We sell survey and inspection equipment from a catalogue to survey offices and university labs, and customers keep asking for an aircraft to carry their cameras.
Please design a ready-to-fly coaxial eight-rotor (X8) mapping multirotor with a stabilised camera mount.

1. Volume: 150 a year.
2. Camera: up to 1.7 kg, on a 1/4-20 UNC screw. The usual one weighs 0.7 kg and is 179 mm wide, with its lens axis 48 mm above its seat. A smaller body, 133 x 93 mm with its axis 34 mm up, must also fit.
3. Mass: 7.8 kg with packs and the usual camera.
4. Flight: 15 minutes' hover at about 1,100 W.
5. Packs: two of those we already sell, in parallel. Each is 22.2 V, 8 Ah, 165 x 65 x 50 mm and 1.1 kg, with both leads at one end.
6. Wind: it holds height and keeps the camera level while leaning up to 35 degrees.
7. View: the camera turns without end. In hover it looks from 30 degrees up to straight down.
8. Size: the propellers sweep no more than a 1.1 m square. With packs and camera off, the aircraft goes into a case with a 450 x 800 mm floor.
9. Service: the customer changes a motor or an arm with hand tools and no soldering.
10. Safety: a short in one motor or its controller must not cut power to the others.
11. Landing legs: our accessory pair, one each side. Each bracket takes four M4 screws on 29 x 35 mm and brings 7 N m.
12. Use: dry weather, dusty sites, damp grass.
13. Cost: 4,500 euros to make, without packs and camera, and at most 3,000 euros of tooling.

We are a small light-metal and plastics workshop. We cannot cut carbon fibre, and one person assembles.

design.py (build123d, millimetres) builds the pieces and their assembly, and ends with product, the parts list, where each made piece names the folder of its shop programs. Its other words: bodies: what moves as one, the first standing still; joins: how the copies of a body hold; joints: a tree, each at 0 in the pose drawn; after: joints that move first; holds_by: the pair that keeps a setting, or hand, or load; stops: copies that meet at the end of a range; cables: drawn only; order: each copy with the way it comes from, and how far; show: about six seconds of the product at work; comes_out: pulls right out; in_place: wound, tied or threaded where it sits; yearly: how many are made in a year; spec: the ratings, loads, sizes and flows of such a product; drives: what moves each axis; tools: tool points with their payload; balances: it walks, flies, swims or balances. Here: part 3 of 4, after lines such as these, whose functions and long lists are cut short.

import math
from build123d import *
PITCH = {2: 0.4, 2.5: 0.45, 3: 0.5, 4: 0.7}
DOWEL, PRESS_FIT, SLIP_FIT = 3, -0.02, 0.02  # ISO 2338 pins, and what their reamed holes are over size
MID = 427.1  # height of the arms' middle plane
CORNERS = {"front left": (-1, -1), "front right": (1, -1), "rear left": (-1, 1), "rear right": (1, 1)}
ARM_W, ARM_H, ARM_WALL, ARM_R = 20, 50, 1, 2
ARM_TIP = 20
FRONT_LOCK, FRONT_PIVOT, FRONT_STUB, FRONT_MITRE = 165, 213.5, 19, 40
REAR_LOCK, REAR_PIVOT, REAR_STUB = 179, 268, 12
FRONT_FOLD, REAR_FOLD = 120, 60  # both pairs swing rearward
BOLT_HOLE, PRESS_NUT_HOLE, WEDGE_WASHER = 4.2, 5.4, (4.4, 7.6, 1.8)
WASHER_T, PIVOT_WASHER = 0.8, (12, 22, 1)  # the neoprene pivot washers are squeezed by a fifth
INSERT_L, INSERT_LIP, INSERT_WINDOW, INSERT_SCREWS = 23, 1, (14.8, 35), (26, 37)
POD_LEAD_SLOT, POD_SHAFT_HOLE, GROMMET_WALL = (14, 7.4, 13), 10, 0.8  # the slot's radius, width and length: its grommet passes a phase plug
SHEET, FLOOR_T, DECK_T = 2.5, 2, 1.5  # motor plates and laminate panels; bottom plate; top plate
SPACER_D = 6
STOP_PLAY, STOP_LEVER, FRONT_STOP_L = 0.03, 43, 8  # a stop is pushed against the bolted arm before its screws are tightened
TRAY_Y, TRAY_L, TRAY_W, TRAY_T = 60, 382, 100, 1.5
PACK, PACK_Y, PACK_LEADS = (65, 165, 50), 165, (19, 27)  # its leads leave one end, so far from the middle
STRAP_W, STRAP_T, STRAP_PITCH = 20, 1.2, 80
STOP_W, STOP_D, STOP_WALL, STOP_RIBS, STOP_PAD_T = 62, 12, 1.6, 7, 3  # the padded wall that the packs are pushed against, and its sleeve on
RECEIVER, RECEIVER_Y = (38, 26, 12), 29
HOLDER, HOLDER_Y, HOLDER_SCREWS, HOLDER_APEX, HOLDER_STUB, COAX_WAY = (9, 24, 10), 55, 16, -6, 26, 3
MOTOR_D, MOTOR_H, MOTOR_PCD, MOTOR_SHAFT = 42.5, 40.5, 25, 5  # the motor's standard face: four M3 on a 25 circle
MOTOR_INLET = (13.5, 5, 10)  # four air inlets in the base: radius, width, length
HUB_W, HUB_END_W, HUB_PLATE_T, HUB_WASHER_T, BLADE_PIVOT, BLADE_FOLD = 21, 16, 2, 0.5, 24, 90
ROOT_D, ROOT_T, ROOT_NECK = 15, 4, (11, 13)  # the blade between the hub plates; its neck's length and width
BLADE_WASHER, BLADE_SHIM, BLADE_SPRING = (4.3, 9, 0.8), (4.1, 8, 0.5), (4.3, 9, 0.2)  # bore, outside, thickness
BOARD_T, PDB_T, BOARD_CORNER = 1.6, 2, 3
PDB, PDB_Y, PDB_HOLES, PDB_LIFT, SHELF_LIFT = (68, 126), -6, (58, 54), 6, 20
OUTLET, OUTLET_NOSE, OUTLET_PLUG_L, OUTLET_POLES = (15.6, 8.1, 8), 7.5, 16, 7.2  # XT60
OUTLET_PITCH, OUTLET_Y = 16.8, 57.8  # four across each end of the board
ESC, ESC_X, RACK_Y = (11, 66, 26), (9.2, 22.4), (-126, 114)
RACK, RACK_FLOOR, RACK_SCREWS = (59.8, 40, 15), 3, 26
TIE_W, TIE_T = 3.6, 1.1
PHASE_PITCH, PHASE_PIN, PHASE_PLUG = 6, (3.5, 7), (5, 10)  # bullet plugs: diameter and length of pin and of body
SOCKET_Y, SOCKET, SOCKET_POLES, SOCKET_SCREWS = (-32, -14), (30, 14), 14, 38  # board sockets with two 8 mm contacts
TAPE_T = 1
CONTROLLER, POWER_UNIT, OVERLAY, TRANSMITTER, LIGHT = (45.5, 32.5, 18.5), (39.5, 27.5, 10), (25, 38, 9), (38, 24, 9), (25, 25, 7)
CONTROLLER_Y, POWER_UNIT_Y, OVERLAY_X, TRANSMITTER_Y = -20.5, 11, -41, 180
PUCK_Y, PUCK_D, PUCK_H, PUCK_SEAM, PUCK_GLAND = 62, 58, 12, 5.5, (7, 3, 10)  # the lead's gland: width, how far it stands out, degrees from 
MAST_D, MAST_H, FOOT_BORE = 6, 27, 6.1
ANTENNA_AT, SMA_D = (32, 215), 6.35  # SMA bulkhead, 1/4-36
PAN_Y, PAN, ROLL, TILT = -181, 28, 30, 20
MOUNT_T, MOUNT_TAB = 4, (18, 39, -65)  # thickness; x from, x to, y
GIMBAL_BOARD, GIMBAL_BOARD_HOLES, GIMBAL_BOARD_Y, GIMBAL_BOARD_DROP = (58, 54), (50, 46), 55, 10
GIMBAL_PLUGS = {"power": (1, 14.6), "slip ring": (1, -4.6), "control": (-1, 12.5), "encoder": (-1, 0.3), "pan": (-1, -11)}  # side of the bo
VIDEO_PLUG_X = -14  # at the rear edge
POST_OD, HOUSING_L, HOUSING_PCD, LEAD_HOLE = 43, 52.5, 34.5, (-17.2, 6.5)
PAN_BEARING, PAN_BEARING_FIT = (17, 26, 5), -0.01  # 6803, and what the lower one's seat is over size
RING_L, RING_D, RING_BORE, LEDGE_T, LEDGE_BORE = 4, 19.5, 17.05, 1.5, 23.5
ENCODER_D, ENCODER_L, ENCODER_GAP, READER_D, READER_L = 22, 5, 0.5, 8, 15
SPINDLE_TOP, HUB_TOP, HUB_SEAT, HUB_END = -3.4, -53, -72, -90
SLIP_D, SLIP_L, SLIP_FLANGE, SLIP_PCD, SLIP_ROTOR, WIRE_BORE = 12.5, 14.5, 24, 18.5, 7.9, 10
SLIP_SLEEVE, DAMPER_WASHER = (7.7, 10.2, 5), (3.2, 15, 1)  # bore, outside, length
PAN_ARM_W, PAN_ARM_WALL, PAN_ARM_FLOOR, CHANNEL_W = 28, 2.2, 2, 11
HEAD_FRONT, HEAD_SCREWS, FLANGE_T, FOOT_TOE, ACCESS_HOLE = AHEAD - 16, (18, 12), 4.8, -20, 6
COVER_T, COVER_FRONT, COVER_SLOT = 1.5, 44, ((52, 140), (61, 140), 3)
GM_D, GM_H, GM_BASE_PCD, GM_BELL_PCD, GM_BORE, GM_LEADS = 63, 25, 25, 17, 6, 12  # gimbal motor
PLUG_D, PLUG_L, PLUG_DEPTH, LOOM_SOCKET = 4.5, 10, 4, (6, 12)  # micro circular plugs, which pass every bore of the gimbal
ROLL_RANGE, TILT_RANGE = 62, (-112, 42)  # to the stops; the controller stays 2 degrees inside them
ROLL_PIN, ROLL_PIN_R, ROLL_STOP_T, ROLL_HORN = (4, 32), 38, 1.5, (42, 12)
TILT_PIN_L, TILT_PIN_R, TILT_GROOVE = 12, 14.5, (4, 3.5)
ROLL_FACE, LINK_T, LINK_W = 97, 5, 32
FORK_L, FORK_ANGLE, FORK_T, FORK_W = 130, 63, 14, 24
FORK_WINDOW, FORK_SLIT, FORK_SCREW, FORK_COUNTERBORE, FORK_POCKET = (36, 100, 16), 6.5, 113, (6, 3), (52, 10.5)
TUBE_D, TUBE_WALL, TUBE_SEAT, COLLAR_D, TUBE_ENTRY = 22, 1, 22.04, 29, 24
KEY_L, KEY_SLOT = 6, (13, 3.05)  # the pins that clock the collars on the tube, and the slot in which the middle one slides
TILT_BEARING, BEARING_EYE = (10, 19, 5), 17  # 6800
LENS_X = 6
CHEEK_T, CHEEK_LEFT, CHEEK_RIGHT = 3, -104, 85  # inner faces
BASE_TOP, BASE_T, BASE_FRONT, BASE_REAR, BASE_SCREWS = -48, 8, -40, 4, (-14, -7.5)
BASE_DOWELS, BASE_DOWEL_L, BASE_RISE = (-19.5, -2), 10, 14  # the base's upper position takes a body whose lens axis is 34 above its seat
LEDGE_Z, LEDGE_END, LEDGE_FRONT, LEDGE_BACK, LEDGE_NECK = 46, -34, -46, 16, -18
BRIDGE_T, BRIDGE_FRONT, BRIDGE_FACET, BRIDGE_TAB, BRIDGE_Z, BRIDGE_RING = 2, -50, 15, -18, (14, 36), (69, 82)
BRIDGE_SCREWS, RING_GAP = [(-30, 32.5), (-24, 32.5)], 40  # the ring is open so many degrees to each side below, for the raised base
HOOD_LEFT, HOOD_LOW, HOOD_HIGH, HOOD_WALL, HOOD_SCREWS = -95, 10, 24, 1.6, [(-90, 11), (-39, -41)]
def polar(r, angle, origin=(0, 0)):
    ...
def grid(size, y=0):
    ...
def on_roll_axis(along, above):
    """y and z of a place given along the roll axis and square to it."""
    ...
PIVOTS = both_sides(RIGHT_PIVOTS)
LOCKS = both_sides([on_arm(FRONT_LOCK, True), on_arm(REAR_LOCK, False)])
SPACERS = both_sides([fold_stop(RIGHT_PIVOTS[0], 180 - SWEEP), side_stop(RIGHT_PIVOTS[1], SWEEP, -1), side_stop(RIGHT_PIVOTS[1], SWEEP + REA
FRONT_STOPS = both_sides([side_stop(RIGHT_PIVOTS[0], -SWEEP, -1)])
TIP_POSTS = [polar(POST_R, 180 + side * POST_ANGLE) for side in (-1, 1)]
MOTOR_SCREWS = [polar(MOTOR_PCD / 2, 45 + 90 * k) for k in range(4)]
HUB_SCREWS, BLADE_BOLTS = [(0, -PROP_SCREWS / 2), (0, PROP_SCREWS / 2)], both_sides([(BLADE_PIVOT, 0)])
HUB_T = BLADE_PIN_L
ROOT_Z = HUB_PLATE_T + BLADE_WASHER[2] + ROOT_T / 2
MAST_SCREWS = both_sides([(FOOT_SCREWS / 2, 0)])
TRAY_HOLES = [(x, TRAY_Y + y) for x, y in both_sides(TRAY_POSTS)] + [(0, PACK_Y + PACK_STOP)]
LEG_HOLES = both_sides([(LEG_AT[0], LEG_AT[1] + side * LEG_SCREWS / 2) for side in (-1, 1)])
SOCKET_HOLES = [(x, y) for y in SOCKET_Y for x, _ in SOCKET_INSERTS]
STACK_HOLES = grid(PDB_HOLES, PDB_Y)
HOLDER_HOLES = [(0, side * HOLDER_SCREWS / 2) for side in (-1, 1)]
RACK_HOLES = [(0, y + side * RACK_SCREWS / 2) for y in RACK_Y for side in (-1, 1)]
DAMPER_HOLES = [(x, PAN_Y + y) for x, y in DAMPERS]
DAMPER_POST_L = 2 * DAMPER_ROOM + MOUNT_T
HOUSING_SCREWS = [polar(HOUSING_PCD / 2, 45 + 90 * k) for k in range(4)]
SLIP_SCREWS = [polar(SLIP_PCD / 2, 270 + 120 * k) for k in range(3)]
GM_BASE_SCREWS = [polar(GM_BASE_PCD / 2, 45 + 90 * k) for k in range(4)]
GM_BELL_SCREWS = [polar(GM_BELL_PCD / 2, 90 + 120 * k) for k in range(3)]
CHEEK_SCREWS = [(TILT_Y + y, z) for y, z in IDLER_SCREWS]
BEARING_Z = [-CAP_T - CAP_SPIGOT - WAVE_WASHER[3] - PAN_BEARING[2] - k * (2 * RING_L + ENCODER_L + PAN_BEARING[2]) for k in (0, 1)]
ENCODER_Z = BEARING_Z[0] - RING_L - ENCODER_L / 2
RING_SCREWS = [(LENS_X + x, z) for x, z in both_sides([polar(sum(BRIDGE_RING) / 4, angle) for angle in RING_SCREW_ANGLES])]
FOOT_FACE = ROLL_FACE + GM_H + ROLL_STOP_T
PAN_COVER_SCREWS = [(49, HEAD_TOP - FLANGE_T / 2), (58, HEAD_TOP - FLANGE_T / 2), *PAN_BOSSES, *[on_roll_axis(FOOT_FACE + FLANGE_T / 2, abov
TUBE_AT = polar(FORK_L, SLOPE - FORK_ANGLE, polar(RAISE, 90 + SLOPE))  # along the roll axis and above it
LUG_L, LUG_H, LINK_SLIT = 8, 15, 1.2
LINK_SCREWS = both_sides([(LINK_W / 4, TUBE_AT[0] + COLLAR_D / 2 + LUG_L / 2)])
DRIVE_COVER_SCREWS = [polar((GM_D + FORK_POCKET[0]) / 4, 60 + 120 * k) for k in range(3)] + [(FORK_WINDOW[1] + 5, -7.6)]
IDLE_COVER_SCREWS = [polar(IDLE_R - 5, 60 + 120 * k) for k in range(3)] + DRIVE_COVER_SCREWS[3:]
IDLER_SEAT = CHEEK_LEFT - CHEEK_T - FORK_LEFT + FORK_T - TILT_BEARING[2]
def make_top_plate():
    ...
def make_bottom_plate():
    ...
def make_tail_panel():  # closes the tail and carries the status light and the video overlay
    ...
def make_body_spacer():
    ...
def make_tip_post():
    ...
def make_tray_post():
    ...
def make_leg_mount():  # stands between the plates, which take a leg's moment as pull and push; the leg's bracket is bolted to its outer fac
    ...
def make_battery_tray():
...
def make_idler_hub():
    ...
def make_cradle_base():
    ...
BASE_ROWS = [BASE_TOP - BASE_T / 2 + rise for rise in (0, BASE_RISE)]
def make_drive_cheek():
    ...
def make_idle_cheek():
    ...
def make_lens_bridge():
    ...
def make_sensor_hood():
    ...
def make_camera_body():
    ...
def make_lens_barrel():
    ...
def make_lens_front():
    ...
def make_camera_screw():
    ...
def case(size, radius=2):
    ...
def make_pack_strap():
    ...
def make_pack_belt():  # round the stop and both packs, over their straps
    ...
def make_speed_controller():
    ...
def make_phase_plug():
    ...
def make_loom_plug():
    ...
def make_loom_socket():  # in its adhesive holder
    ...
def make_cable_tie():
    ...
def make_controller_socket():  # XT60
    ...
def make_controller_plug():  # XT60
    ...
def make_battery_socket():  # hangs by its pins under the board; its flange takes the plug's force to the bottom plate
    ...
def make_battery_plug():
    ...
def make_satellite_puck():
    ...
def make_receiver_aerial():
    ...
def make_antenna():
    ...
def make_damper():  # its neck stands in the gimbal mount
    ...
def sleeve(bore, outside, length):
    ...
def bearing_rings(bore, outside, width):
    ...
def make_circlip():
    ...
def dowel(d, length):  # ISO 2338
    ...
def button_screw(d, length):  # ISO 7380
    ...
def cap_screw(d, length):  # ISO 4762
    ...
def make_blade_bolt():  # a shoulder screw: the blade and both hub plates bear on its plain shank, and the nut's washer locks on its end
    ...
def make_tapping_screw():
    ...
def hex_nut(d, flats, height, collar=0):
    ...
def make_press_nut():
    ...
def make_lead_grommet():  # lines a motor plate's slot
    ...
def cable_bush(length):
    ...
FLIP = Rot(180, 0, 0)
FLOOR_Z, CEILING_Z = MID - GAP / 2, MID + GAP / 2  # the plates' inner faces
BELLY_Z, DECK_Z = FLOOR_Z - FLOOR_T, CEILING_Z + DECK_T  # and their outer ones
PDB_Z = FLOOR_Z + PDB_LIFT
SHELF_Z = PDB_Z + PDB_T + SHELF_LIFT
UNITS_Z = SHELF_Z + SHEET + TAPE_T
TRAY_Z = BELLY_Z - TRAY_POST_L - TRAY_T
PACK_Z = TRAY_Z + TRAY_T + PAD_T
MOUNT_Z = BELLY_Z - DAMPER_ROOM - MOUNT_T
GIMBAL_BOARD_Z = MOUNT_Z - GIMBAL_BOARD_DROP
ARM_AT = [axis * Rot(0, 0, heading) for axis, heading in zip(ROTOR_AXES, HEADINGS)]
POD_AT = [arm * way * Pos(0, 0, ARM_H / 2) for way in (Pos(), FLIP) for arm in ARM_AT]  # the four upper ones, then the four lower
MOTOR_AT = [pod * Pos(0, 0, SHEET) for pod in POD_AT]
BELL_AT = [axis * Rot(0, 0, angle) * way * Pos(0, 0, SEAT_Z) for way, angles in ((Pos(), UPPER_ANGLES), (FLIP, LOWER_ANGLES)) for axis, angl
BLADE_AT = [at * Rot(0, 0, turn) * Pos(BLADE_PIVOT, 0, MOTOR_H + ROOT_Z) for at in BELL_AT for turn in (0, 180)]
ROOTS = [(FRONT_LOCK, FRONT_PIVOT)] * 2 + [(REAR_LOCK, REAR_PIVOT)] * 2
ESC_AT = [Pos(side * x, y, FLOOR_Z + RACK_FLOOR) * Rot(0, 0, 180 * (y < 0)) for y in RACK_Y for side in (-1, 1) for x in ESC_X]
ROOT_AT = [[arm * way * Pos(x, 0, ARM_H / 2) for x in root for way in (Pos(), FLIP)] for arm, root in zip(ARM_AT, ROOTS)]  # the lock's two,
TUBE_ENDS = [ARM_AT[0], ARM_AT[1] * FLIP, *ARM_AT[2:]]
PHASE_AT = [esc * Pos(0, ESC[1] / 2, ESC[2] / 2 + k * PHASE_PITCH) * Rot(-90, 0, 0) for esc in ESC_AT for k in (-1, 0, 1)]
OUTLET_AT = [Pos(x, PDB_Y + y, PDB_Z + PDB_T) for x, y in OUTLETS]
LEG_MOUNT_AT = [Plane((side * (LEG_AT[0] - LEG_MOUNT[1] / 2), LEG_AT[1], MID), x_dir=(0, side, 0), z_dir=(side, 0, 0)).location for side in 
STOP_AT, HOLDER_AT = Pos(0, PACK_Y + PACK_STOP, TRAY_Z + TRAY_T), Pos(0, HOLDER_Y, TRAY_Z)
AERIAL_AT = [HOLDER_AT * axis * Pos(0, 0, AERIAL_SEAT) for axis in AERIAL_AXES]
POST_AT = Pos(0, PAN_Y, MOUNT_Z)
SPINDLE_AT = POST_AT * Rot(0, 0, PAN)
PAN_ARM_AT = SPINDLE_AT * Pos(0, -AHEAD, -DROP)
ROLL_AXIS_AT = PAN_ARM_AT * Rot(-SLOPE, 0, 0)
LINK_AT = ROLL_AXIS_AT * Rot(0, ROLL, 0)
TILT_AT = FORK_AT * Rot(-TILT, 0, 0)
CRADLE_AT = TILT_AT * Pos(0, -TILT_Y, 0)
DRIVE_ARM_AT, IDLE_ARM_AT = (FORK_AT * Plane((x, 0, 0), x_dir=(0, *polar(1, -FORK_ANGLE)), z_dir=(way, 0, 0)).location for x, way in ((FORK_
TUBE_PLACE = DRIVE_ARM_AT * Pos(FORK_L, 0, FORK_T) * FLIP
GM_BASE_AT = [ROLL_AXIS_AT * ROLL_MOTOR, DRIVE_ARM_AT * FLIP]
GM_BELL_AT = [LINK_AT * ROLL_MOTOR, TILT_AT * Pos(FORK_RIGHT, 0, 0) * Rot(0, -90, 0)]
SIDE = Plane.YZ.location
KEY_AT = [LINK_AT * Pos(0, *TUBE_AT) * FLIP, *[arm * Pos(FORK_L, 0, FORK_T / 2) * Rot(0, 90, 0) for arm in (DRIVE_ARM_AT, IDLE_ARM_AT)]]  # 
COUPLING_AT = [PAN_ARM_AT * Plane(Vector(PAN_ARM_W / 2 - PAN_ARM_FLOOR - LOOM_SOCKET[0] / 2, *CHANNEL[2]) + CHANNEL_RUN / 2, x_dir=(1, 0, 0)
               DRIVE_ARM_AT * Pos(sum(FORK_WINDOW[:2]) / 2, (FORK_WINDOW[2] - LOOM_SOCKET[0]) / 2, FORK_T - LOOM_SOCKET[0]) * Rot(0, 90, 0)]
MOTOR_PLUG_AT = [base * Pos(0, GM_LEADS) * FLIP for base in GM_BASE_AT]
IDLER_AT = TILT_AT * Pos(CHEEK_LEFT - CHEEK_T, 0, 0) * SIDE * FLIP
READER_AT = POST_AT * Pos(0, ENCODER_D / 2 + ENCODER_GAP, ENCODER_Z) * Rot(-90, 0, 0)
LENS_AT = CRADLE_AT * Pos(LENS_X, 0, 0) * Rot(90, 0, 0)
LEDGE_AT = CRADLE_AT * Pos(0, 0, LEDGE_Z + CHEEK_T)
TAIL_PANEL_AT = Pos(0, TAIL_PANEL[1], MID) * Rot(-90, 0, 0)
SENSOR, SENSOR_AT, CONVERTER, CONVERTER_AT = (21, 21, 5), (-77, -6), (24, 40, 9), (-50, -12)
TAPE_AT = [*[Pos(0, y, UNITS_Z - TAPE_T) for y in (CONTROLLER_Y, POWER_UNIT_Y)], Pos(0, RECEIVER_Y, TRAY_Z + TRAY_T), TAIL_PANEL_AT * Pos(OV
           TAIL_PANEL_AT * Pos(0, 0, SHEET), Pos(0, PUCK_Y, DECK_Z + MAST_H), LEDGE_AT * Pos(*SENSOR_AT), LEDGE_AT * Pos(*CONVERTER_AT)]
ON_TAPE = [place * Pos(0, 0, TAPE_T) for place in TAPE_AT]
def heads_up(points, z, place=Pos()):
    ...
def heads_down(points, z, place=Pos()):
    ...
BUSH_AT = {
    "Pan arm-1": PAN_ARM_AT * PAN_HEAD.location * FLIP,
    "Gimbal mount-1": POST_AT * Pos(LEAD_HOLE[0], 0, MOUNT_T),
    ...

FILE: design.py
if __name__ == "__main__":
    spacer, tip_post, tray_post, root_bush, insert, pod_plate = make_body_spacer(), make_tip_post(), make_tray_post(), make_root_bush(), make_tip_insert(), make_motor_plate()
    front_arm, rear_arm, front_liner, rear_liner, rack, foot, ring = make_front_arm(), make_rear_arm(), make_front_liner(), make_rear_liner(), make_controller_rack(), make_mast_foot(), make_bearing_spacer()
    motor_base, motor_stator, motor_bearing, magnets, bell = make_motor_base(), make_motor_stator(), make_motor_bearing(), make_motor_magnet_ring(), make_motor_bell()
    gm_base, gm_stator, gm_board, gm_bell, gm_ring = make_gimbal_motor_base(), make_gimbal_motor_stator(), make_gimbal_motor_board(), make_gimbal_motor_bell(), make_gimbal_motor_encoder_ring()
    upper_blade, lower_blade, hub_plate, hub_spacer = make_upper_blade(), make_lower_blade(), make_hub_plate(), make_hub_spacer()
    blade_bolt, blade_washer, blade_shim, blade_spring, blade_nut = make_blade_bolt(), sleeve(*BLADE_WASHER), sleeve(*BLADE_SHIM), make_blade_spring(), hex_nut(3, 5.5, 2.4, 1.6)
    leg_mount, aerial, outlet, outlet_plug = make_leg_mount(), make_receiver_aerial(), make_controller_socket(), make_controller_plug()
    esc, tie, pack, strap, tape, socket, plug = make_speed_controller(), make_cable_tie(), case(PACK, 4), make_pack_strap(), case((20, 20, TAPE_T), 1), make_battery_socket(), make_battery_plug()

    phase_plug, loom_plug, loom_socket, grommet, bush, long_bush = make_phase_plug(), make_loom_plug(), make_loom_socket(), make_lead_grommet(), cable_bush(CHEEK_T), cable_bush(FLANGE_T)
    m3x5, m3x6, m3x8, m3x10, m3x14, m3x16, m4x10, m25x6 = *[button_screw(3, length) for length in (5, 6, 8, 10, 14, 16)], button_screw(4, 10), button_screw(2.5, 6)
    bolt, m3x10_cap, m3x12_cap, m3x14_cap, m3x20_cap, m2x3, m2x5 = cap_screw(4, 65), *[cap_screw(3, length) for length in (10, 12, 14, 20)], cap_screw(2, 3), cap_screw(2, 5)
    wedge_washer, pivot_washer, hub_washer, lock_nut, press_nut, tapping = sleeve(*WEDGE_WASHER), sleeve(*PIVOT_WASHER), sleeve(3.2, 7, HUB_WASHER_T), hex_nut(4, 7, 3.2, 1.8), make_press_nut(), make_tapping_screw()
    short_spacer, tall_spacer, board_spacer, front_stop = sleeve(3.2, 6, PDB_LIFT), sleeve(3, 6, SHELF_LIFT), sleeve(3, 6, GIMBAL_BOARD_DROP), sleeve(3, SPACER_D, FRONT_STOP_L)
    damper, damper_post, damper_washer, key, base_dowel = make_damper(), sleeve(3, SPACER_D, DAMPER_POST_L), sleeve(*DAMPER_WASHER), dowel(DOWEL, KEY_L), dowel(DOWEL, BASE_DOWEL_L)
    (pan_inner, pan_outer), (tilt_inner, tilt_outer) = bearing_rings(*PAN_BEARING), bearing_rings(*TILT_BEARING)
    cheek_screws, cheek_dowels = ([(y, BASE_ROWS[0]) for y in row] for row in (BASE_SCREWS, BASE_DOWELS))
    board_holes = grid(GIMBAL_BOARD_HOLES, PAN_Y + GIMBAL_BOARD_Y)

    assembly = Compound(children=[
        Pos(0, 0, BELLY_Z) * make_bottom_plate(),  # Bottom plate-1
        Pos(0, 0, CEILING_Z) * make_top_plate(),  # Top plate-1
        TAIL_PANEL_AT * make_tail_panel(),  # Tail panel-1
        *[at * spacer for at in heads_up(SPACERS, FLOOR_Z)],  # Body spacer
        *[at * m3x8 for at in heads_down(SPACERS, BELLY_Z) + heads_up(SPACERS, DECK_Z)],  # Spacer screw
        *[at * leg_mount for at in LEG_MOUNT_AT],  # Leg mount
        *[at * m3x8 for at in heads_down(LEG_HOLES, BELLY_Z) + heads_up(LEG_HOLES, DECK_Z)],  # Leg mount screw
        *[at * front_stop for at in heads_down(FRONT_STOPS, CEILING_Z)],  # Front stop
        *[at * m3x8 for at in heads_up(FRONT_STOPS, DECK_Z)],  # Stop screw
        *[at * bolt for at in heads_down(PIVOTS, BELLY_Z)],  # Pivot bolt
        *[at * lock_nut for at in heads_up(PIVOTS, DECK_Z)],  # Pivot nut
        *[at * bolt for at in heads_down(LOCKS, BELLY_Z - WEDGE_WASHER[2])],  # Lock bolt
        *[at * wedge_washer for at in heads_down(LOCKS, BELLY_Z)],  # Lock washer
        *[at * press_nut for at in heads_up(LOCKS, DECK_Z)],  # Press nut
        *[at * front_arm for at in TUBE_ENDS[:2]],  # Front arm
        *[at * rear_arm for at in TUBE_ENDS[2:]],  # Rear arm
        *[at * Pos(FRONT_PIVOT + FRONT_STUB, 0) * front_liner for at in TUBE_ENDS[:2]],  # Front liner
        *[at * Pos(REAR_PIVOT + REAR_STUB, 0) * rear_liner for at in TUBE_ENDS[2:]],  # Rear liner
        *[at * root_bush for root in ROOT_AT for at in root],  # Root bush
        *[at * pivot_washer for root in ROOT_AT for at in root[2:]],  # Pivot washer
        *[at * insert for at in ARM_AT],  # Tip insert
        *[at * pod_plate for at in POD_AT],  # Motor plate
        *[at * Pos(POD_LEAD_SLOT[0], 0) * grommet for at in POD_AT],  # Lead grommet
        *[at * tip_post for arm in ARM_AT for at in heads_up(TIP_POSTS, -ARM_H / 2, arm)],  # Tip post
        *[at * m3x8 for pod in POD_AT for at in heads_up(TIP_POSTS, SHEET, pod)],  # Post screw
        *[pod * Pos(x, 0, SHEET) * m3x10 for pod in POD_AT for x in INSERT_SCREWS],  # Insert screw
        *[at * motor_base for at in MOTOR_AT],  # Motor base
        *[at * motor_stator for at in MOTOR_AT],  # Motor stator
        *[at * Pos(0, 0, z) * motor_bearing for at in MOTOR_AT for z in (2, 26)],  # Motor bearing
        *[at * m3x6 for pod in POD_AT for at in heads_down(MOTOR_SCREWS, 0, pod)],  # Motor screw
        *[at * bell for at in BELL_AT],  # Motor bell
        *[at * magnets for at in BELL_AT],  # Motor magnet ring
        *[at * Pos(0, 0, MOTOR_H + z) * hub_plate for at in BELL_AT for z in (0, HUB_T - HUB_PLATE_T)],  # Hub plate
        *[at * Pos(0, 0, MOTOR_H + HUB_PLATE_T) * hub_spacer for at in BELL_AT],  # Hub spacer
        *[at * hub_washer for bell_at in BELL_AT for at in heads_up(HUB_SCREWS, MOTOR_H + HUB_T, bell_at)],  # Hub washer
        *[at * m3x16 for bell_at in BELL_AT for at in heads_up(HUB_SCREWS, MOTOR_H + HUB_T + HUB_WASHER_T, bell_at)],  # Hub screw
        *[at * upper_blade for at in BLADE_AT[:8]],  # Upper blade
        *[at * FLIP * lower_blade for at in BLADE_AT[8:]],  # Lower blade
        *[at * Pos(0, 0, HUB_PLATE_T - ROOT_Z) * blade_washer for at in BLADE_AT],  # Blade washer
        *[at * Pos(0, 0, ROOT_T / 2) * blade_shim for at in BLADE_AT],  # Blade shim
        *[at * Pos(0, 0, ROOT_T / 2 + BLADE_SHIM[2]) * blade_spring for at in BLADE_AT],  # Blade spring
        *[at * Pos(0, 0, HUB_T - ROOT_Z) * blade_bolt for at in BLADE_AT],  # Blade bolt
        *[at * FLIP * Pos(0, 0, ROOT_Z) * hub_washer for at in BLADE_AT],  # Nut washer
        *[at * FLIP * Pos(0, 0, ROOT_Z + HUB_WASHER_T) * blade_nut for at in BLADE_AT],  # Blade nut
        Pos(0, TRAY_Y, TRAY_Z) * make_battery_tray(),  # Battery tray-1
        *[at * tray_post for at in heads_up(TRAY_HOLES, TRAY_Z + TRAY_T)],  # Tray post
        *[at * m4x10 for at in heads_up(TRAY_HOLES, FLOOR_Z) + heads_down(TRAY_HOLES, TRAY_Z)],  # Tray screw
        Pos(0, PACK_Y, TRAY_Z + TRAY_T) * make_grip_pad(),  # Grip pad-1
        STOP_AT * make_pack_stop(),  # Pack stop-1
        STOP_AT * STOP_FACE.location * Pos(0, 0, -STOP_PAD_T) * make_stop_pad(),  # Stop pad-1
        HOLDER_AT * make_aerial_holder(),  # Aerial holder-1
        *[at * tapping for at in heads_up(HOLDER_HOLES, TRAY_T, HOLDER_AT)],  # Holder screw
        *[at * aerial for at in AERIAL_AT],  # Receiver aerial
        *[Pos(0, PACK_Y, PACK_Z + k * PACK[2]) * pack for k in range(2)],  # Battery pack
        *[Pos(0, PACK_Y + side * STRAP_PITCH / 2, TRAY_Z) * strap for side in (-1, 1)],  # Pack strap
        Pos(0, PACK_Y, PACK_Z + PACK[2]) * make_pack_belt(),  # Pack belt-1
        *[Pos(0, y, FLOOR_Z) * socket for y in SOCKET_Y],  # Battery socket
        *[Pos(0, y, FLOOR_Z) * plug for y in SOCKET_Y],  # Battery plug
        *[at * m3x6 for at in heads_down(SOCKET_HOLES, BELLY_Z)],  # Socket screw
        *[Pos(0, y, FLOOR_Z) * rack for y in RACK_Y],  # Controller rack
        *[at * tapping for at in heads_down(RACK_HOLES, BELLY_Z)],  # Rack screw
        *[at * esc for at in ESC_AT],  # Speed controller
        *[at * phase_plug for at in PHASE_AT],  # Phase plug
        *[Pos(0, y, FLOOR_Z + TIE_T + 0.3) * tie for y in RACK_Y],  # Cable tie
        Pos(0, PDB_Y, PDB_Z) * make_distribution_board(),  # Distribution board-1
        *[at * outlet for at in OUTLET_AT],  # Controller socket
        *[at * Pos(0, 0, OUTLET[2]) * outlet_plug for at in OUTLET_AT],  # Controller plug
        *[at * short_spacer for at in heads_up(STACK_HOLES, FLOOR_Z)],  # Board spacer
        *[at * tall_spacer for at in heads_up(STACK_HOLES, PDB_Z + PDB_T)],  # Shelf spacer
        *[at * m3x16 for at in heads_down(STACK_HOLES, BELLY_Z)],  # Stack screw
        Pos(0, PDB_Y, SHELF_Z) * make_avionics_shelf(),  # Avionics shelf-1
        *[at * m3x8 for at in heads_up(STACK_HOLES, SHELF_Z + SHEET)],  # Shelf screw
        *[at * tape for at in TAPE_AT],  # Foam tape
        ON_TAPE[0] * case(CONTROLLER),  # Flight controller-1
        ON_TAPE[1] * case(POWER_UNIT),  # Power unit-1
        ON_TAPE[2] * case(RECEIVER),  # Radio receiver-1
        ON_TAPE[3] * case(OVERLAY),  # Video overlay-1
        ON_TAPE[4] * case(TRANSMITTER),  # Video transmitter-1
        ON_TAPE[5] * case(LIGHT),  # Status light-1
        ON_TAPE[6] * make_satellite_puck(),  # Satellite puck-1
        *[at * foot for at in (Pos(0, PUCK_Y, DECK_Z), Pos(0, PUCK_Y, DECK_Z + MAST_H) * FLIP)],  # Mast foot
        Pos(0, PUCK_Y, DECK_Z) * make_mast_rod(),  # Mast rod-1
        *[at * m3x5 for at in heads_down(MAST_SCREWS, CEILING_Z, Pos(0, PUCK_Y))],  # Mast screw
        Pos(*ANTENNA_AT, DECK_Z) * make_antenna(),  # Video antenna-1
        Pos(*ANTENNA_AT, CEILING_Z) * FLIP * hex_nut(SMA_D, 8, 2),  # Antenna nut-1
        *[at * damper_post for at in heads_down(DAMPER_HOLES, BELLY_Z)],  # Damper post
        *[at * damper for at in heads_up(DAMPER_HOLES, MOUNT_Z + MOUNT_T) + heads_down(DAMPER_HOLES, MOUNT_Z)],  # Damper
        *[at * damper_washer for at in heads_down(DAMPER_HOLES, BELLY_Z - DAMPER_POST_L)],  # Damper washer
        *[at * m3x8 for at in heads_up(DAMPER_HOLES, FLOOR_Z) + heads_down(DAMPER_HOLES, BELLY_Z - DAMPER_POST_L - DAMPER_WASHER[2])],  # Damper screw
        *[at * m3x8 for at in heads_up(board_holes, MOUNT_Z + MOUNT_T)],  # Mount screw
        POST_AT * make_gimbal_mount(),  # Gimbal mount-1
        Pos(0, PAN_Y + GIMBAL_BOARD_Y, GIMBAL_BOARD_Z - BOARD_T) * make_gimbal_board(),  # Gimbal board-1
        *[at * board_spacer for at in heads_up(board_holes, GIMBAL_BOARD_Z)],  # Gimbal board spacer
        *[at * m3x6 for at in heads_down(board_holes, GIMBAL_BOARD_Z - BOARD_T)],  # Gimbal board screw
        POST_AT * make_pan_housing(),  # Pan housing-1
        POST_AT * make_pan_cap(),  # Pan cap-1
        POST_AT * Pos(0, 0, GROOVE_Z) * make_wave_washer(),  # Wave washer-1
        READER_AT * make_pan_encoder_reader(),  # Pan encoder reader-1
        POST_AT * Pos(0, POST_OD / 2, ENCODER_Z) * Rot(-90, 0, 0) * hex_nut(READER_D, 13, 4),  # Reader nut-1
        *[at * m3x14 for at in heads_up(HOUSING_SCREWS, MOUNT_T, POST_AT)],  # Housing screw
        POST_AT * make_pan_stator(),  # Pan stator-1
        *[POST_AT * Pos(0, 0, z) * pan_outer for z in BEARING_Z],  # Pan bearing outer ring
        POST_AT * make_slip_ring_case(),  # Slip ring case-1
        *[at * m2x5 for at in heads_up(SLIP_SCREWS, 2, POST_AT)],  # Slip ring screw
        SPINDLE_AT * make_pan_spindle(),  # Pan spindle-1
        SPINDLE_AT * make_pan_rotor(),  # Pan rotor-1
        *[SPINDLE_AT * Pos(0, 0, z) * pan_inner for z in BEARING_Z],  # Pan bearing inner ring
        *[SPINDLE_AT * Pos(0, 0, z) * ring for z in (BEARING_Z[0] - RING_L, BEARING_Z[1] + PAN_BEARING[2])],  # Bearing spacer
        SPINDLE_AT * Pos(0, 0, ENCODER_Z) * make_pan_encoder_ring(),  # Pan encoder ring-1
        SPINDLE_AT * Pos(0, 0, GROOVE_Z + 0.05) * make_circlip(),  # Circlip-1
        SPINDLE_AT * make_slip_ring_rotor(),  # Slip ring rotor-1
        SPINDLE_AT * Pos(0, 0, -SLIP_L - 7) * sleeve(*SLIP_SLEEVE),  # Slip ring sleeve-1
        PAN_ARM_AT * make_pan_arm(),  # Pan arm-1
        *[at * m3x10_cap for at in heads_down(grid(HEAD_SCREWS), HUB_SEAT - FLANGE_T, SPINDLE_AT)],  # Pan arm screw
        PAN_ARM_AT * Pos(-PAN_ARM_W / 2 - COVER_T, 0, 0) * SIDE * make_pan_arm_cover(),  # Pan arm cover-1
        *[at * m25x6 for at in heads_down(PAN_COVER_SCREWS, -PAN_ARM_W / 2 - COVER_T, PAN_ARM_AT * SIDE) + heads_up(DRIVE_COVER_SCREWS, FORK_T + COVER_T, DRIVE_ARM_AT) + heads_up(IDLE_COVER_SCREWS, FORK_T + COVER_T, IDLE_ARM_AT)],  # Cover screw
        *[at * gm_base for at in GM_BASE_AT],  # Gimbal motor base
        *[at * gm_stator for at in GM_BASE_AT],  # Gimbal motor stator
        *[at * gm_board for at in GM_BASE_AT],  # Gimbal motor board
        *[at * gm_bell for at in GM_BELL_AT],  # Gimbal motor bell
        *[at * gm_ring for at in GM_BELL_AT],  # Gimbal motor encoder ring
        *[at * loom_socket for at in COUPLING_AT],  # Loom socket
        *[at * loom_plug for at in COUPLING_AT + MOTOR_PLUG_AT],  # Loom plug
        GM_BASE_AT[0] * Pos(0, 0, -ROLL_STOP_T) * make_roll_stop(),  # Roll stop-1
        *[at * m3x12_cap for at in heads_down(GM_BASE_SCREWS, -ROLL_STOP_T - FLANGE_T, GM_BASE_AT[0])],  # Roll motor screw
        LINK_AT * make_roll_link(),  # Roll link-1
        LINK_AT * Pos(0, ROLL_FACE - LINK_T, -ROLL_PIN_R) * Rot(-90, 0, 0) * dowel(*ROLL_PIN),  # Roll pin-1
        *[at * m3x10 for at in heads_up(GM_BELL_SCREWS, GM_H + LINK_T, GM_BELL_AT[0])],  # Link screw
        *[at * m3x14_cap for at in heads_down(LINK_SCREWS, TUBE_AT[1] - LUG_H / 2, LINK_AT)],  # Collar screw
        TUBE_PLACE * Rot(0, 0, -TUBE_CLOCK) * make_cross_tube(),  # Cross tube-1
        *[at * Pos(0, 0, COLLAR_D / 2 - KEY_L) * key for at in KEY_AT],  # Tube pin
        DRIVE_ARM_AT * make_drive_arm(),  # Drive arm-1
        IDLE_ARM_AT * make_idle_arm(),  # Idle arm-1
        *[at * Pos(FORK_SCREW, FORK_W / 2 - FORK_COUNTERBORE[1], FORK_T / 2) * Rot(-90, 0, 0) * m3x20_cap for at in (DRIVE_ARM_AT, IDLE_ARM_AT)],  # Fork screw
        DRIVE_ARM_AT * Pos(0, 0, FORK_T) * make_drive_arm_cover(),  # Drive arm cover-1
        IDLE_ARM_AT * Pos(0, 0, FORK_T) * make_idle_arm_cover(),  # Idle arm cover-1
        *[at * m3x8 for at in heads_up(GM_BASE_SCREWS, FORK_T - FORK_POCKET[1], DRIVE_ARM_AT)],  # Tilt motor screw
        IDLER_AT * Pos(0, 0, IDLER_SEAT) * tilt_outer,  # Tilt bearing outer ring-1
        IDLER_AT * Pos(0, 0, IDLER_SEAT) * tilt_inner,  # Tilt bearing inner ring-1
        IDLER_AT * make_idler_hub(),  # Idler hub-1
        IDLER_AT * Pos(-TILT_PIN_R, 0) * dowel(DOWEL, TILT_PIN_L),  # Tilt pin-1
        IDLER_AT * Pos(0, 0, IDLER_SEAT + TILT_BEARING[2]) * sleeve(4.3, 12, 1),  # Idler washer-1
        IDLER_AT * Pos(0, 0, IDLER_SEAT + TILT_BEARING[2] + 1) * button_screw(4, 8),  # Idler screw-1
        CRADLE_AT * make_cradle_base(),  # Cradle base-1
        CRADLE_AT * Pos(CHEEK_RIGHT, 0, 0) * SIDE * make_drive_cheek(),  # Drive cheek-1
        CRADLE_AT * make_idle_cheek(),  # Idle cheek-1
        *[at * m3x8 for at in heads_down(CHEEK_SCREWS, CHEEK_RIGHT, CRADLE_AT * SIDE) + heads_up(CHEEK_SCREWS, CHEEK_LEFT, CRADLE_AT * SIDE)],  # Cheek screw
        *[at * m3x10 for at in heads_up(cheek_screws, CHEEK_RIGHT + CHEEK_T, CRADLE_AT * SIDE) + heads_down(cheek_screws, CHEEK_LEFT - CHEEK_T, CRADLE_AT * SIDE)],  # Base screw
        *[at * base_dowel for at in heads_down(cheek_dowels, CHEEK_RIGHT + CHEEK_T, CRADLE_AT * SIDE) + heads_up(cheek_dowels, CHEEK_LEFT - CHEEK_T, CRADLE_AT * SIDE)],  # Base dowel
        CRADLE_AT * make_lens_bridge(),  # Lens bridge-1
        *[at * m2x5 for at in heads_up(BRIDGE_SCREWS, CHEEK_RIGHT + CHEEK_T, CRADLE_AT * SIDE) + heads_down(BRIDGE_SCREWS, CHEEK_LEFT - CHEEK_T, CRADLE_AT * SIDE)],  # Bridge screw
        *[at * m2x3 for at in heads_up(RING_SCREWS, -BRIDGE_FRONT, CRADLE_AT * Plane.XZ.location)],  # Ring screw
        *[at * long_bush for at in list(BUSH_AT.values())[:2]],  # Long cable bush
        *[at * bush for at in list(BUSH_AT.values())[2:]],  # Cable bush
        ON_TAPE[7] * case(SENSOR, 1),  # Inertial sensor-1
        ON_TAPE[8] * case(CONVERTER),  # Video converter-1
        LEDGE_AT * make_sensor_hood(),  # Sensor hood-1
        *[at * tapping for at in heads_down(HOOD_SCREWS, LEDGE_Z, CRADLE_AT)],  # Hood screw
        CRADLE_AT * make_camera_body(),  # Camera body-1
        LENS_AT * make_lens_barrel(),  # Lens barrel-1
        LENS_AT * make_lens_front(),  # Lens front-1
        CRADLE_AT * Pos(0, 0, BASE_TOP - BASE_T) * FLIP * make_camera_screw(),  # Camera screw-1
    ])


# ---------------------------------------------------------------- The product
def copies(name, count, group=0):
    """The names of the so-manieth run of count copies."""
    return [f"{name}-{count * group + k + 1}" for k in range(count)]


def one(*names):
    return [f"{name}-1" for name in names]


def point(place, x=0, y=0, z=0):
    return [round(v, 3) for v in (place * Pos(x, y, z)).position]


def way(place, x=0, y=0, z=0):
    return [round(v, 6) for v in (place * Pos(x, y, z)).position - place.position]


def put(names, direction=(0, 0, 1), travel=30, place=Pos()):
    return {"put": names, "from": way(place, *direction), "travel": travel}


def made(name, material, finish, **more):
    return {name: {"folder": name.lower().replace(" ", "_"), "material": material, "finish": finish, **more}}


def bought(name, what, material, finish, grams, **more):
    return {name: {"bought": what, "material": material, "finish": finish, "grams": grams, **more}}


def fasteners(what, *names, finish="blackened steel"):
    return {name: {"bought": what, "finish": finish} for name in names}


def tapped(d, points, start, end):
    return [{"male": False, "d": d, "pitch": PITCH[d], "from": [x, y, start], "to": [x, y, end]} for x, y in points]


def cable(d, colour, *runs):
    """runs: a body, its place, and points in that place."""
    return {"d": d, "finish": f"{colour} rubber", "through": [[body, point(place, *p)] for body, place, *points in runs for p in points]}


BELOW, CARBON, BLACK = (0, 0, -1), "#1c1a19 plastic", "black anodised"
MOTOR = "brushless outrunner motor 42.5 x 40.5, 330 KV, 30 A, shaft 5"
GIMBAL_MOTOR = "brushless gimbal servo motor 63 x 25, hollow shaft, 10 ohm, 12 V, 0.25 N m, with 14-bit absolute encoder and CAN driver"
PAN_MOTOR = "frameless torque motor 40 x 16, bore 20, 0.2 N m, with three-way plug"
PAN_ENCODER = "absolute magnetic ring encoder, 12 bits, SSI, 3.3 V: ring 22 x 17 and reader M8 x 1"
SLIP_RING = "capsule slip ring 12.5, 12 ways, 2 A"
CAMERA = "mirrorless camera with 12 mm lens and its own cell"
ARMS = [f"{corner} arm" for corner in CORNERS]
ROTORS = [f"{level} {corner} rotor" for level in ("upper", "lower") for corner in CORNERS]
TUBES = copies("Front arm", 2) + copies("Rear arm", 2)
BLADES = copies("Upper blade", 8) + copies("Lower blade", 8)
BLADE_BODIES = [f"{rotor} blade {n}" for rotor in ROTORS for n in (1, 2)]
BUSHES = dict(zip(BUSH_AT, copies("Long cable bush", 2) + copies("Cable bush", len(BUSH_AT) - 2)))  # by the wall that each lines
COVER_SET = copies("Cover screw", len(PAN_COVER_SCREWS) + 8)

PAN_COVER_SET, DRIVE_COVER_SET, IDLE_COVER_SET = COVER_SET[:-8], COVER_SET[-8:-4], COVER_SET[-4:]
LINERS = copies("Front liner", 2) + copies("Rear liner", 2)
FOLDS = (-FRONT_FOLD, FRONT_FOLD, -REAR_FOLD, REAR_FOLD)
UNITS = one("Flight controller", "Power unit", "Radio receiver", "Video overlay", "Video transmitter", "Status light", "Satellite puck", "Inertial sensor", "Video converter")
TAPED_TO = one("Avionics shelf", "Avionics shelf", "Battery tray", "Tail panel", "Bottom plate", "Tail panel") + ["Mast foot-2"] + ["Idle cheek-1"] * 2
LOCK_OUT = round(66 / PITCH[4]) * 360
ROLL_ENDS, TILT_ENDS = [side * ROLL_RANGE - ROLL for side in (-1, 1)], [end - TILT for end in TILT_RANGE]
BODY = ("frame", Pos(0, 0, MID))


def fixed_half(k):
    return [f"Motor base-{k + 1}", f"Motor stator-{k + 1}", *copies("Motor bearing", 2, k)]


def turning_half(k):
    return [f"Motor bell-{k + 1}", f"Motor magnet ring-{k + 1}"]


def servo_fixed(k):
    return [f"Gimbal motor {part}-{k}" for part in ("base", "stator", "board")]


def servo_turning(k):
    return [f"Gimbal motor {part}-{k}" for part in ("bell", "encoder ring")]


def servo_fittings(k):
    """What goes into a gimbal motor's back before it is screwed on."""
    return [BUSHES[f"Gimbal motor base-{k}"], f"Loom plug-{k + 2}"]


def servo_steps(k):
    at = GM_BASE_AT[k - 1]
    return {"group": f"servo {k}", "steps": [{"put": servo_fixed(k) + servo_turning(k)}, put(servo_fittings(k), BELOW, 6, at), put([BUSHES[f"Gimbal motor bell-{k}"]], travel=5, place=at)]}


def pod_steps(k):
    return {"group": f"pod {k + 1}", "steps": [{"put": [f"Motor plate-{k + 1}"]}, put([f"Lead grommet-{k + 1}"], BELOW, 5, POD_AT[k]), put(fixed_half(k) + turning_half(k), place=POD_AT[k]), put(copies("Motor screw", 4, k), BELOW, 10, POD_AT[k])]}


def arm_steps(k):
    upper, lower = k, k + 4
    return {"group": ARMS[k], "steps": [
        {"put": [TUBES[k]]},
        *[put(names, side) for n, side in enumerate(((0, 0, 1), BELOW)) for names in (copies("Root bush", 4, k)[n::2], [f"Pivot washer-{2 * k + n + 1}"])],
        put([LINERS[k]], (1, 0, 0), 25, ARM_AT[k]),
        put([f"Tip insert-{k + 1}"], (-1, 0, 0), 30, ARM_AT[k]),
        pod_steps(lower), put([f"@pod {lower + 1}"], BELOW), put(copies("Insert screw", 2, lower), BELOW, 12),
        put(copies("Tip post", 2, k)), put(copies("Post screw", 2, lower), BELOW, 12),
        pod_steps(upper), put([f"@pod {upper + 1}"]), put(copies("Insert screw", 2, upper) + copies("Post screw", 2, upper), travel=12)]}


def propeller_steps(k):
    inner, outer = copies("Hub plate", 2, k)
    layers = [[f"Hub spacer-{k + 1}"], copies("Blade washer", 2, k), BLADES[2 * k:2 * k + 2], copies("Blade shim", 2, k), copies("Blade spring", 2, k), [outer], copies("Blade bolt", 2, k)]
    return {"group": f"propeller {k + 1}", "steps": [{"put": [inner]}, *[put(layer, travel=20, place=BELL_AT[k]) for layer in layers], *[put(copies(part, 2, k), BELOW, 8, BELL_AT[k]) for part in ("Nut washer", "Blade nut")]]}


def phase_wires(k):
    """Three leads from their plugs in a speed controller, round a slack loop, through the arm and the motor plate."""
    corner, level = k % 4, 1 if k < 4 else -1
    (sx, sy), (lock, pivot), x = list(CORNERS.values())[corner], ROOTS[corner], ESC_X[k // 4]
    end, high = RACK_Y[sy > 0] + sy * (ESC[1] / 2 + PHASE_PLUG[1]), FLOOR_Z + RACK_FLOOR + ESC[2] / 2 - MID
    loop = [(x + 0.5, end - 10), (x + 6, end - 29), (x + 20, end - 41), (x + 35, end - 34), (x / 2 + 52, end - 12), (74, end + 3), (88, end - 6)] if sy < 0 else [(x, end + 10), (x + 2, end + 26), (x / 2 + 22, end + 35), (41, end + 26), (42, end + 12), (46, end + 3), (54, end + 3)]
    return [cable(2.6, "black",
                  (*BODY, (sx * x, end, high + PHASE_PITCH * j), *[(sx * px, py, 8 * level + 3 * j if n > 1 else high + PHASE_PITCH * j + n * (3 * level + 4)) for n, (px, py) in enumerate(loop)]),
                  (ARMS[corner], ARM_AT[corner], *[(along, 6 * level, 8 * level + 3 * j) for along in (pivot + 14, pivot, pivot - 14, lock + 14, lock, lock - 20, 100)],
                   (60, 3 * j, 8 * level), (ARM_TIP + INSERT_L, 3 * j, 8 * level), (ARM_TIP + 5, 3 * j, 9 * level), (16.5, 2.5 * j, 13 * level), *[(MOTOR_INLET[0], 2.5 * j, z * level) for z in (22, 28, 35.5)]))
            for j in (-1, 0, 1)]


PDB_TOP = PDB_Z + PDB_T - MID
AUX_PLUGS = {"power unit": (-27.5, 14), "gimbal": (27.5, 2), "video": (27.5, 15)}  # on the board
AUX = {name: (x, PDB_Y + y) for name, (x, y) in AUX_PLUGS.items()}
UNITS_MID = UNITS_Z - MID + 6
POLES = {"red": -1, "black": 1}  # the side of a plug on which each lies
LEAD_BEND, PAIR_BEND = 27, 12.5  # least radius of the packs' leads, and of the speed controllers'
CONTROLLER_SIDE, CONTROLLER_BACK = CONTROLLER[0] / 2, CONTROLLER_Y + CONTROLLER[1] / 2


def bow(start, heading, radius, *turns):
    """Points in a plane along arcs that follow each other; positive turns go anticlockwise."""
    points = [start]
    for turn in turns:
        square, steps = math.copysign(90, turn), math.ceil(abs(turn) / 25)
        centre = polar(radius, heading + square, points[-1])
        points += [polar(radius, heading - square + turn * (k + 1) / steps, centre) for k in range(steps)]
        heading += turn
    return points


def between_ends(points, x0, x1):
    """Leads a run in y and z gently across from one x to another."""
    runs = [sum(map(math.dist, points[:k], points[1:])) for k in range(len(points))]
    return [(x0 + (x1 - x0) * (1 - math.cos(math.pi * run / runs[-1])) / 2, y, z) for run, (y, z) in zip(runs, points)]


def controller_wires(sx, sy, n):
    """A speed controller's supply pair, which arches from its plug so that this can be pulled, and its signal lead."""
    x, end, low = ESC_X[n], abs(RACK_Y[sy > 0]) - ESC[1] / 2, FLOOR_Z + RACK_FLOOR + 8 - MID
    start, top = OUTLET_Y + sy * PDB_Y, PDB_TOP + OUTLET[2] + OUTLET_PLUG_L
    arch = [*bow((start, top), 90, PAIR_BEND, -90), *bow((end + 4 - PAIR_BEND, top + PAIR_BEND), 0, PAIR_BEND, -90), (end + 4, FLOOR_Z + RACK_FLOOR + ESC[2] - MID)]
    pair = [cable(3.2, colour, (*BODY, *between_ends([(sy * y, z) for y, z in arch], sx * (n + 0.5) * OUTLET_PITCH + pole * OUTLET_POLES / 2, sx * x + pole * 2.5))) for colour, pole in POLES.items()]
    port, lane = sy * CONTROLLER_Y + 7 - 3 * n, PDB[0] / 2 + 2 + 2 * n
    run = [(CONTROLLER_SIDE, port, UNITS_MID), (lane - 7, port + 1, UNITS_MID), (lane, port + 10, UNITS_MID - 1), (lane, end - 40, 1), (lane, end - 24 + 2 * n, low + 3), (lane - 7, end - 14 + 3 * n, low), (x + 5, end - 9 + n, low), (x, end, low)]
    return [*pair, cable(1.6, "white", (*BODY, *[(sx * px, sy * py, z) for px, py, z in run]))]


def battery_wires(pack):
    """From a pack, through its notch in the stop, to its plug."""
    side, front, high, y, plug = 2 * pack - 1, PACK_Y - PACK[1] / 2, PACK_Z + (pack + 0.5) * PACK[2] - MID, SOCKET_Y[pack], FLOOR_Z - MID - 26
    if plug - high > LEAD_BEND:
        run = bow((y, plug), -90, plug - high, 90)
    else:  # the upper pack's leads dip, and come up into their plug
        dip = math.degrees(math.acos((1 + (plug - high) / LEAD_BEND) / 2))
        run = bow((y, plug), -90, LEAD_BEND, 90 + dip, -dip)
    return [cable(6.3, colour, (*BODY, *between_ends(run + [(front - 24, high), (front - 18, high), (front - 12, high)], pole * SOCKET_POLES / 2, x), (x, front, high)))
            for (colour, pole), x in zip(POLES.items(), sorted(side * x for x in PACK_LEADS))]


def aerial_lead(side):
    """From an aerial's foot, up through a window of the tray, to the receiver."""
    port = RECEIVER_Y + RECEIVER[1] / 2 - HOLDER_Y
    return cable(1.1, "black", ("frame", AERIAL_AT[side > 0], (0, 0, 0), (0, -1.5, -2.1), (0, -5.5, -3.5)),
                 ("frame", HOLDER_AT, *[(side * x, y, z) for x, y, z in [(8.5, -9, -12.5), (15, -9, -9), (17, -4.5, -3), (17, -5, 3), (16, -7.5, 7.5), (15, port, 8.5)]]))


PLUGS_Z = -GIMBAL_BOARD_DROP + 2.5
PLUG_AT = {name: (side * GIMBAL_BOARD[0] / 2, GIMBAL_BOARD_Y + y, PLUGS_Z) for name, (side, y) in GIMBAL_PLUGS.items()} | {"video": (VIDEO_PLUG_X, GIMBAL_BOARD_Y + GIMBAL_BOARD[1] / 2, PLUGS_Z)}
PLUG_END, SOCKET_END = (0, 0, PLUG_L - PLUG_DEPTH), (0, 0, -LOOM_SOCKET[1])
TO_THE_FOOT = [("pan link", COUPLING_AT[0], SOCKET_END, (0, 0, -20)), ("pan link", PAN_ARM_AT, (6, 103, 84.5), (3, 110.5, 68), (0, 121, 25.6), (0, 130.5, -13), (0, *on_roll_axis(CHANNEL_LINE - 2.5, 42)), (0, *on_roll_axis(CHANNEL_LINE - 1.2, 26)))]
ROUND_THE_FORK = [
    ("pan link", ROLL_AXIS_AT, (0, CHANNEL_LINE + 2, 11), (0, CHANNEL_LINE - 1, 2.5), (0, FOOT_FACE + 3, 0), (0, FOOT_FACE - 5, 0)),
    ("fork", LINK_AT, (0, ROLL_FACE + 5, 0), (0, ROLL_FACE - LINK_T + 1, 0), (0, ROLL_FACE - 12, -4), (3, ROLL_FACE - 14, -16), (14, ROLL_FACE - 12, -30)),
    ("fork", TUBE_PLACE, (-20, 0, TUBE_HOLES[1] + 1), (-10, 0, TUBE_HOLES[1]), (0, 0, TUBE_HOLES[1] - 9), (3, 0, 55), (2, 0, 18), (-4, 0, TUBE_HOLES[0] + 1), (-11, 0, TUBE_HOLES[0] - 0.5)),
    ("fork", DRIVE_ARM_AT, (FORK_SCREW, 0, 11), (FORK_WINDOW[1], 0, 10.5)), ("fork", COUPLING_AT[1], (0, 0, 14), PLUG_END)]
TO_THE_TILT_MOTOR = [("fork", COUPLING_AT[1], SOCKET_END, (0, -1, -18)), ("fork", DRIVE_ARM_AT, (FORK_WINDOW[0] + 3, 0, 9), (FORK_POCKET[0] / 2, 0, 9.5))]
TO_THE_CRADLE = [
    *TO_THE_TILT_MOTOR, ("fork", DRIVE_ARM_AT, (10, 0, 11), (2, 0, 8), (0, 0, 0), (0, 0, -8)),
    ("cradle", TILT_AT, (CHEEK_RIGHT + 10, 0, 0), (CHEEK_RIGHT + 3, 0.8, -0.3), (CHEEK_RIGHT - 1.8, -1.5, 0.7), (CHEEK_RIGHT - 3, -7, 3)),
    ("cradle", CRADLE_AT, (80, -30, 8), (72, -36, 20), (50, -39, 29), (28, -39, 35), (LENS_X, -39, 36), (-20, -39, 35.5), (-31.5, -37, 39), (-32, -33, 48), (-34, -30, 52.5), (CONVERTER_AT[0] + CONVERTER[0] / 2, -29, 53))]

product = {
    "name": "Coaxial X8 mapping multirotor",
    "yearly": 150,
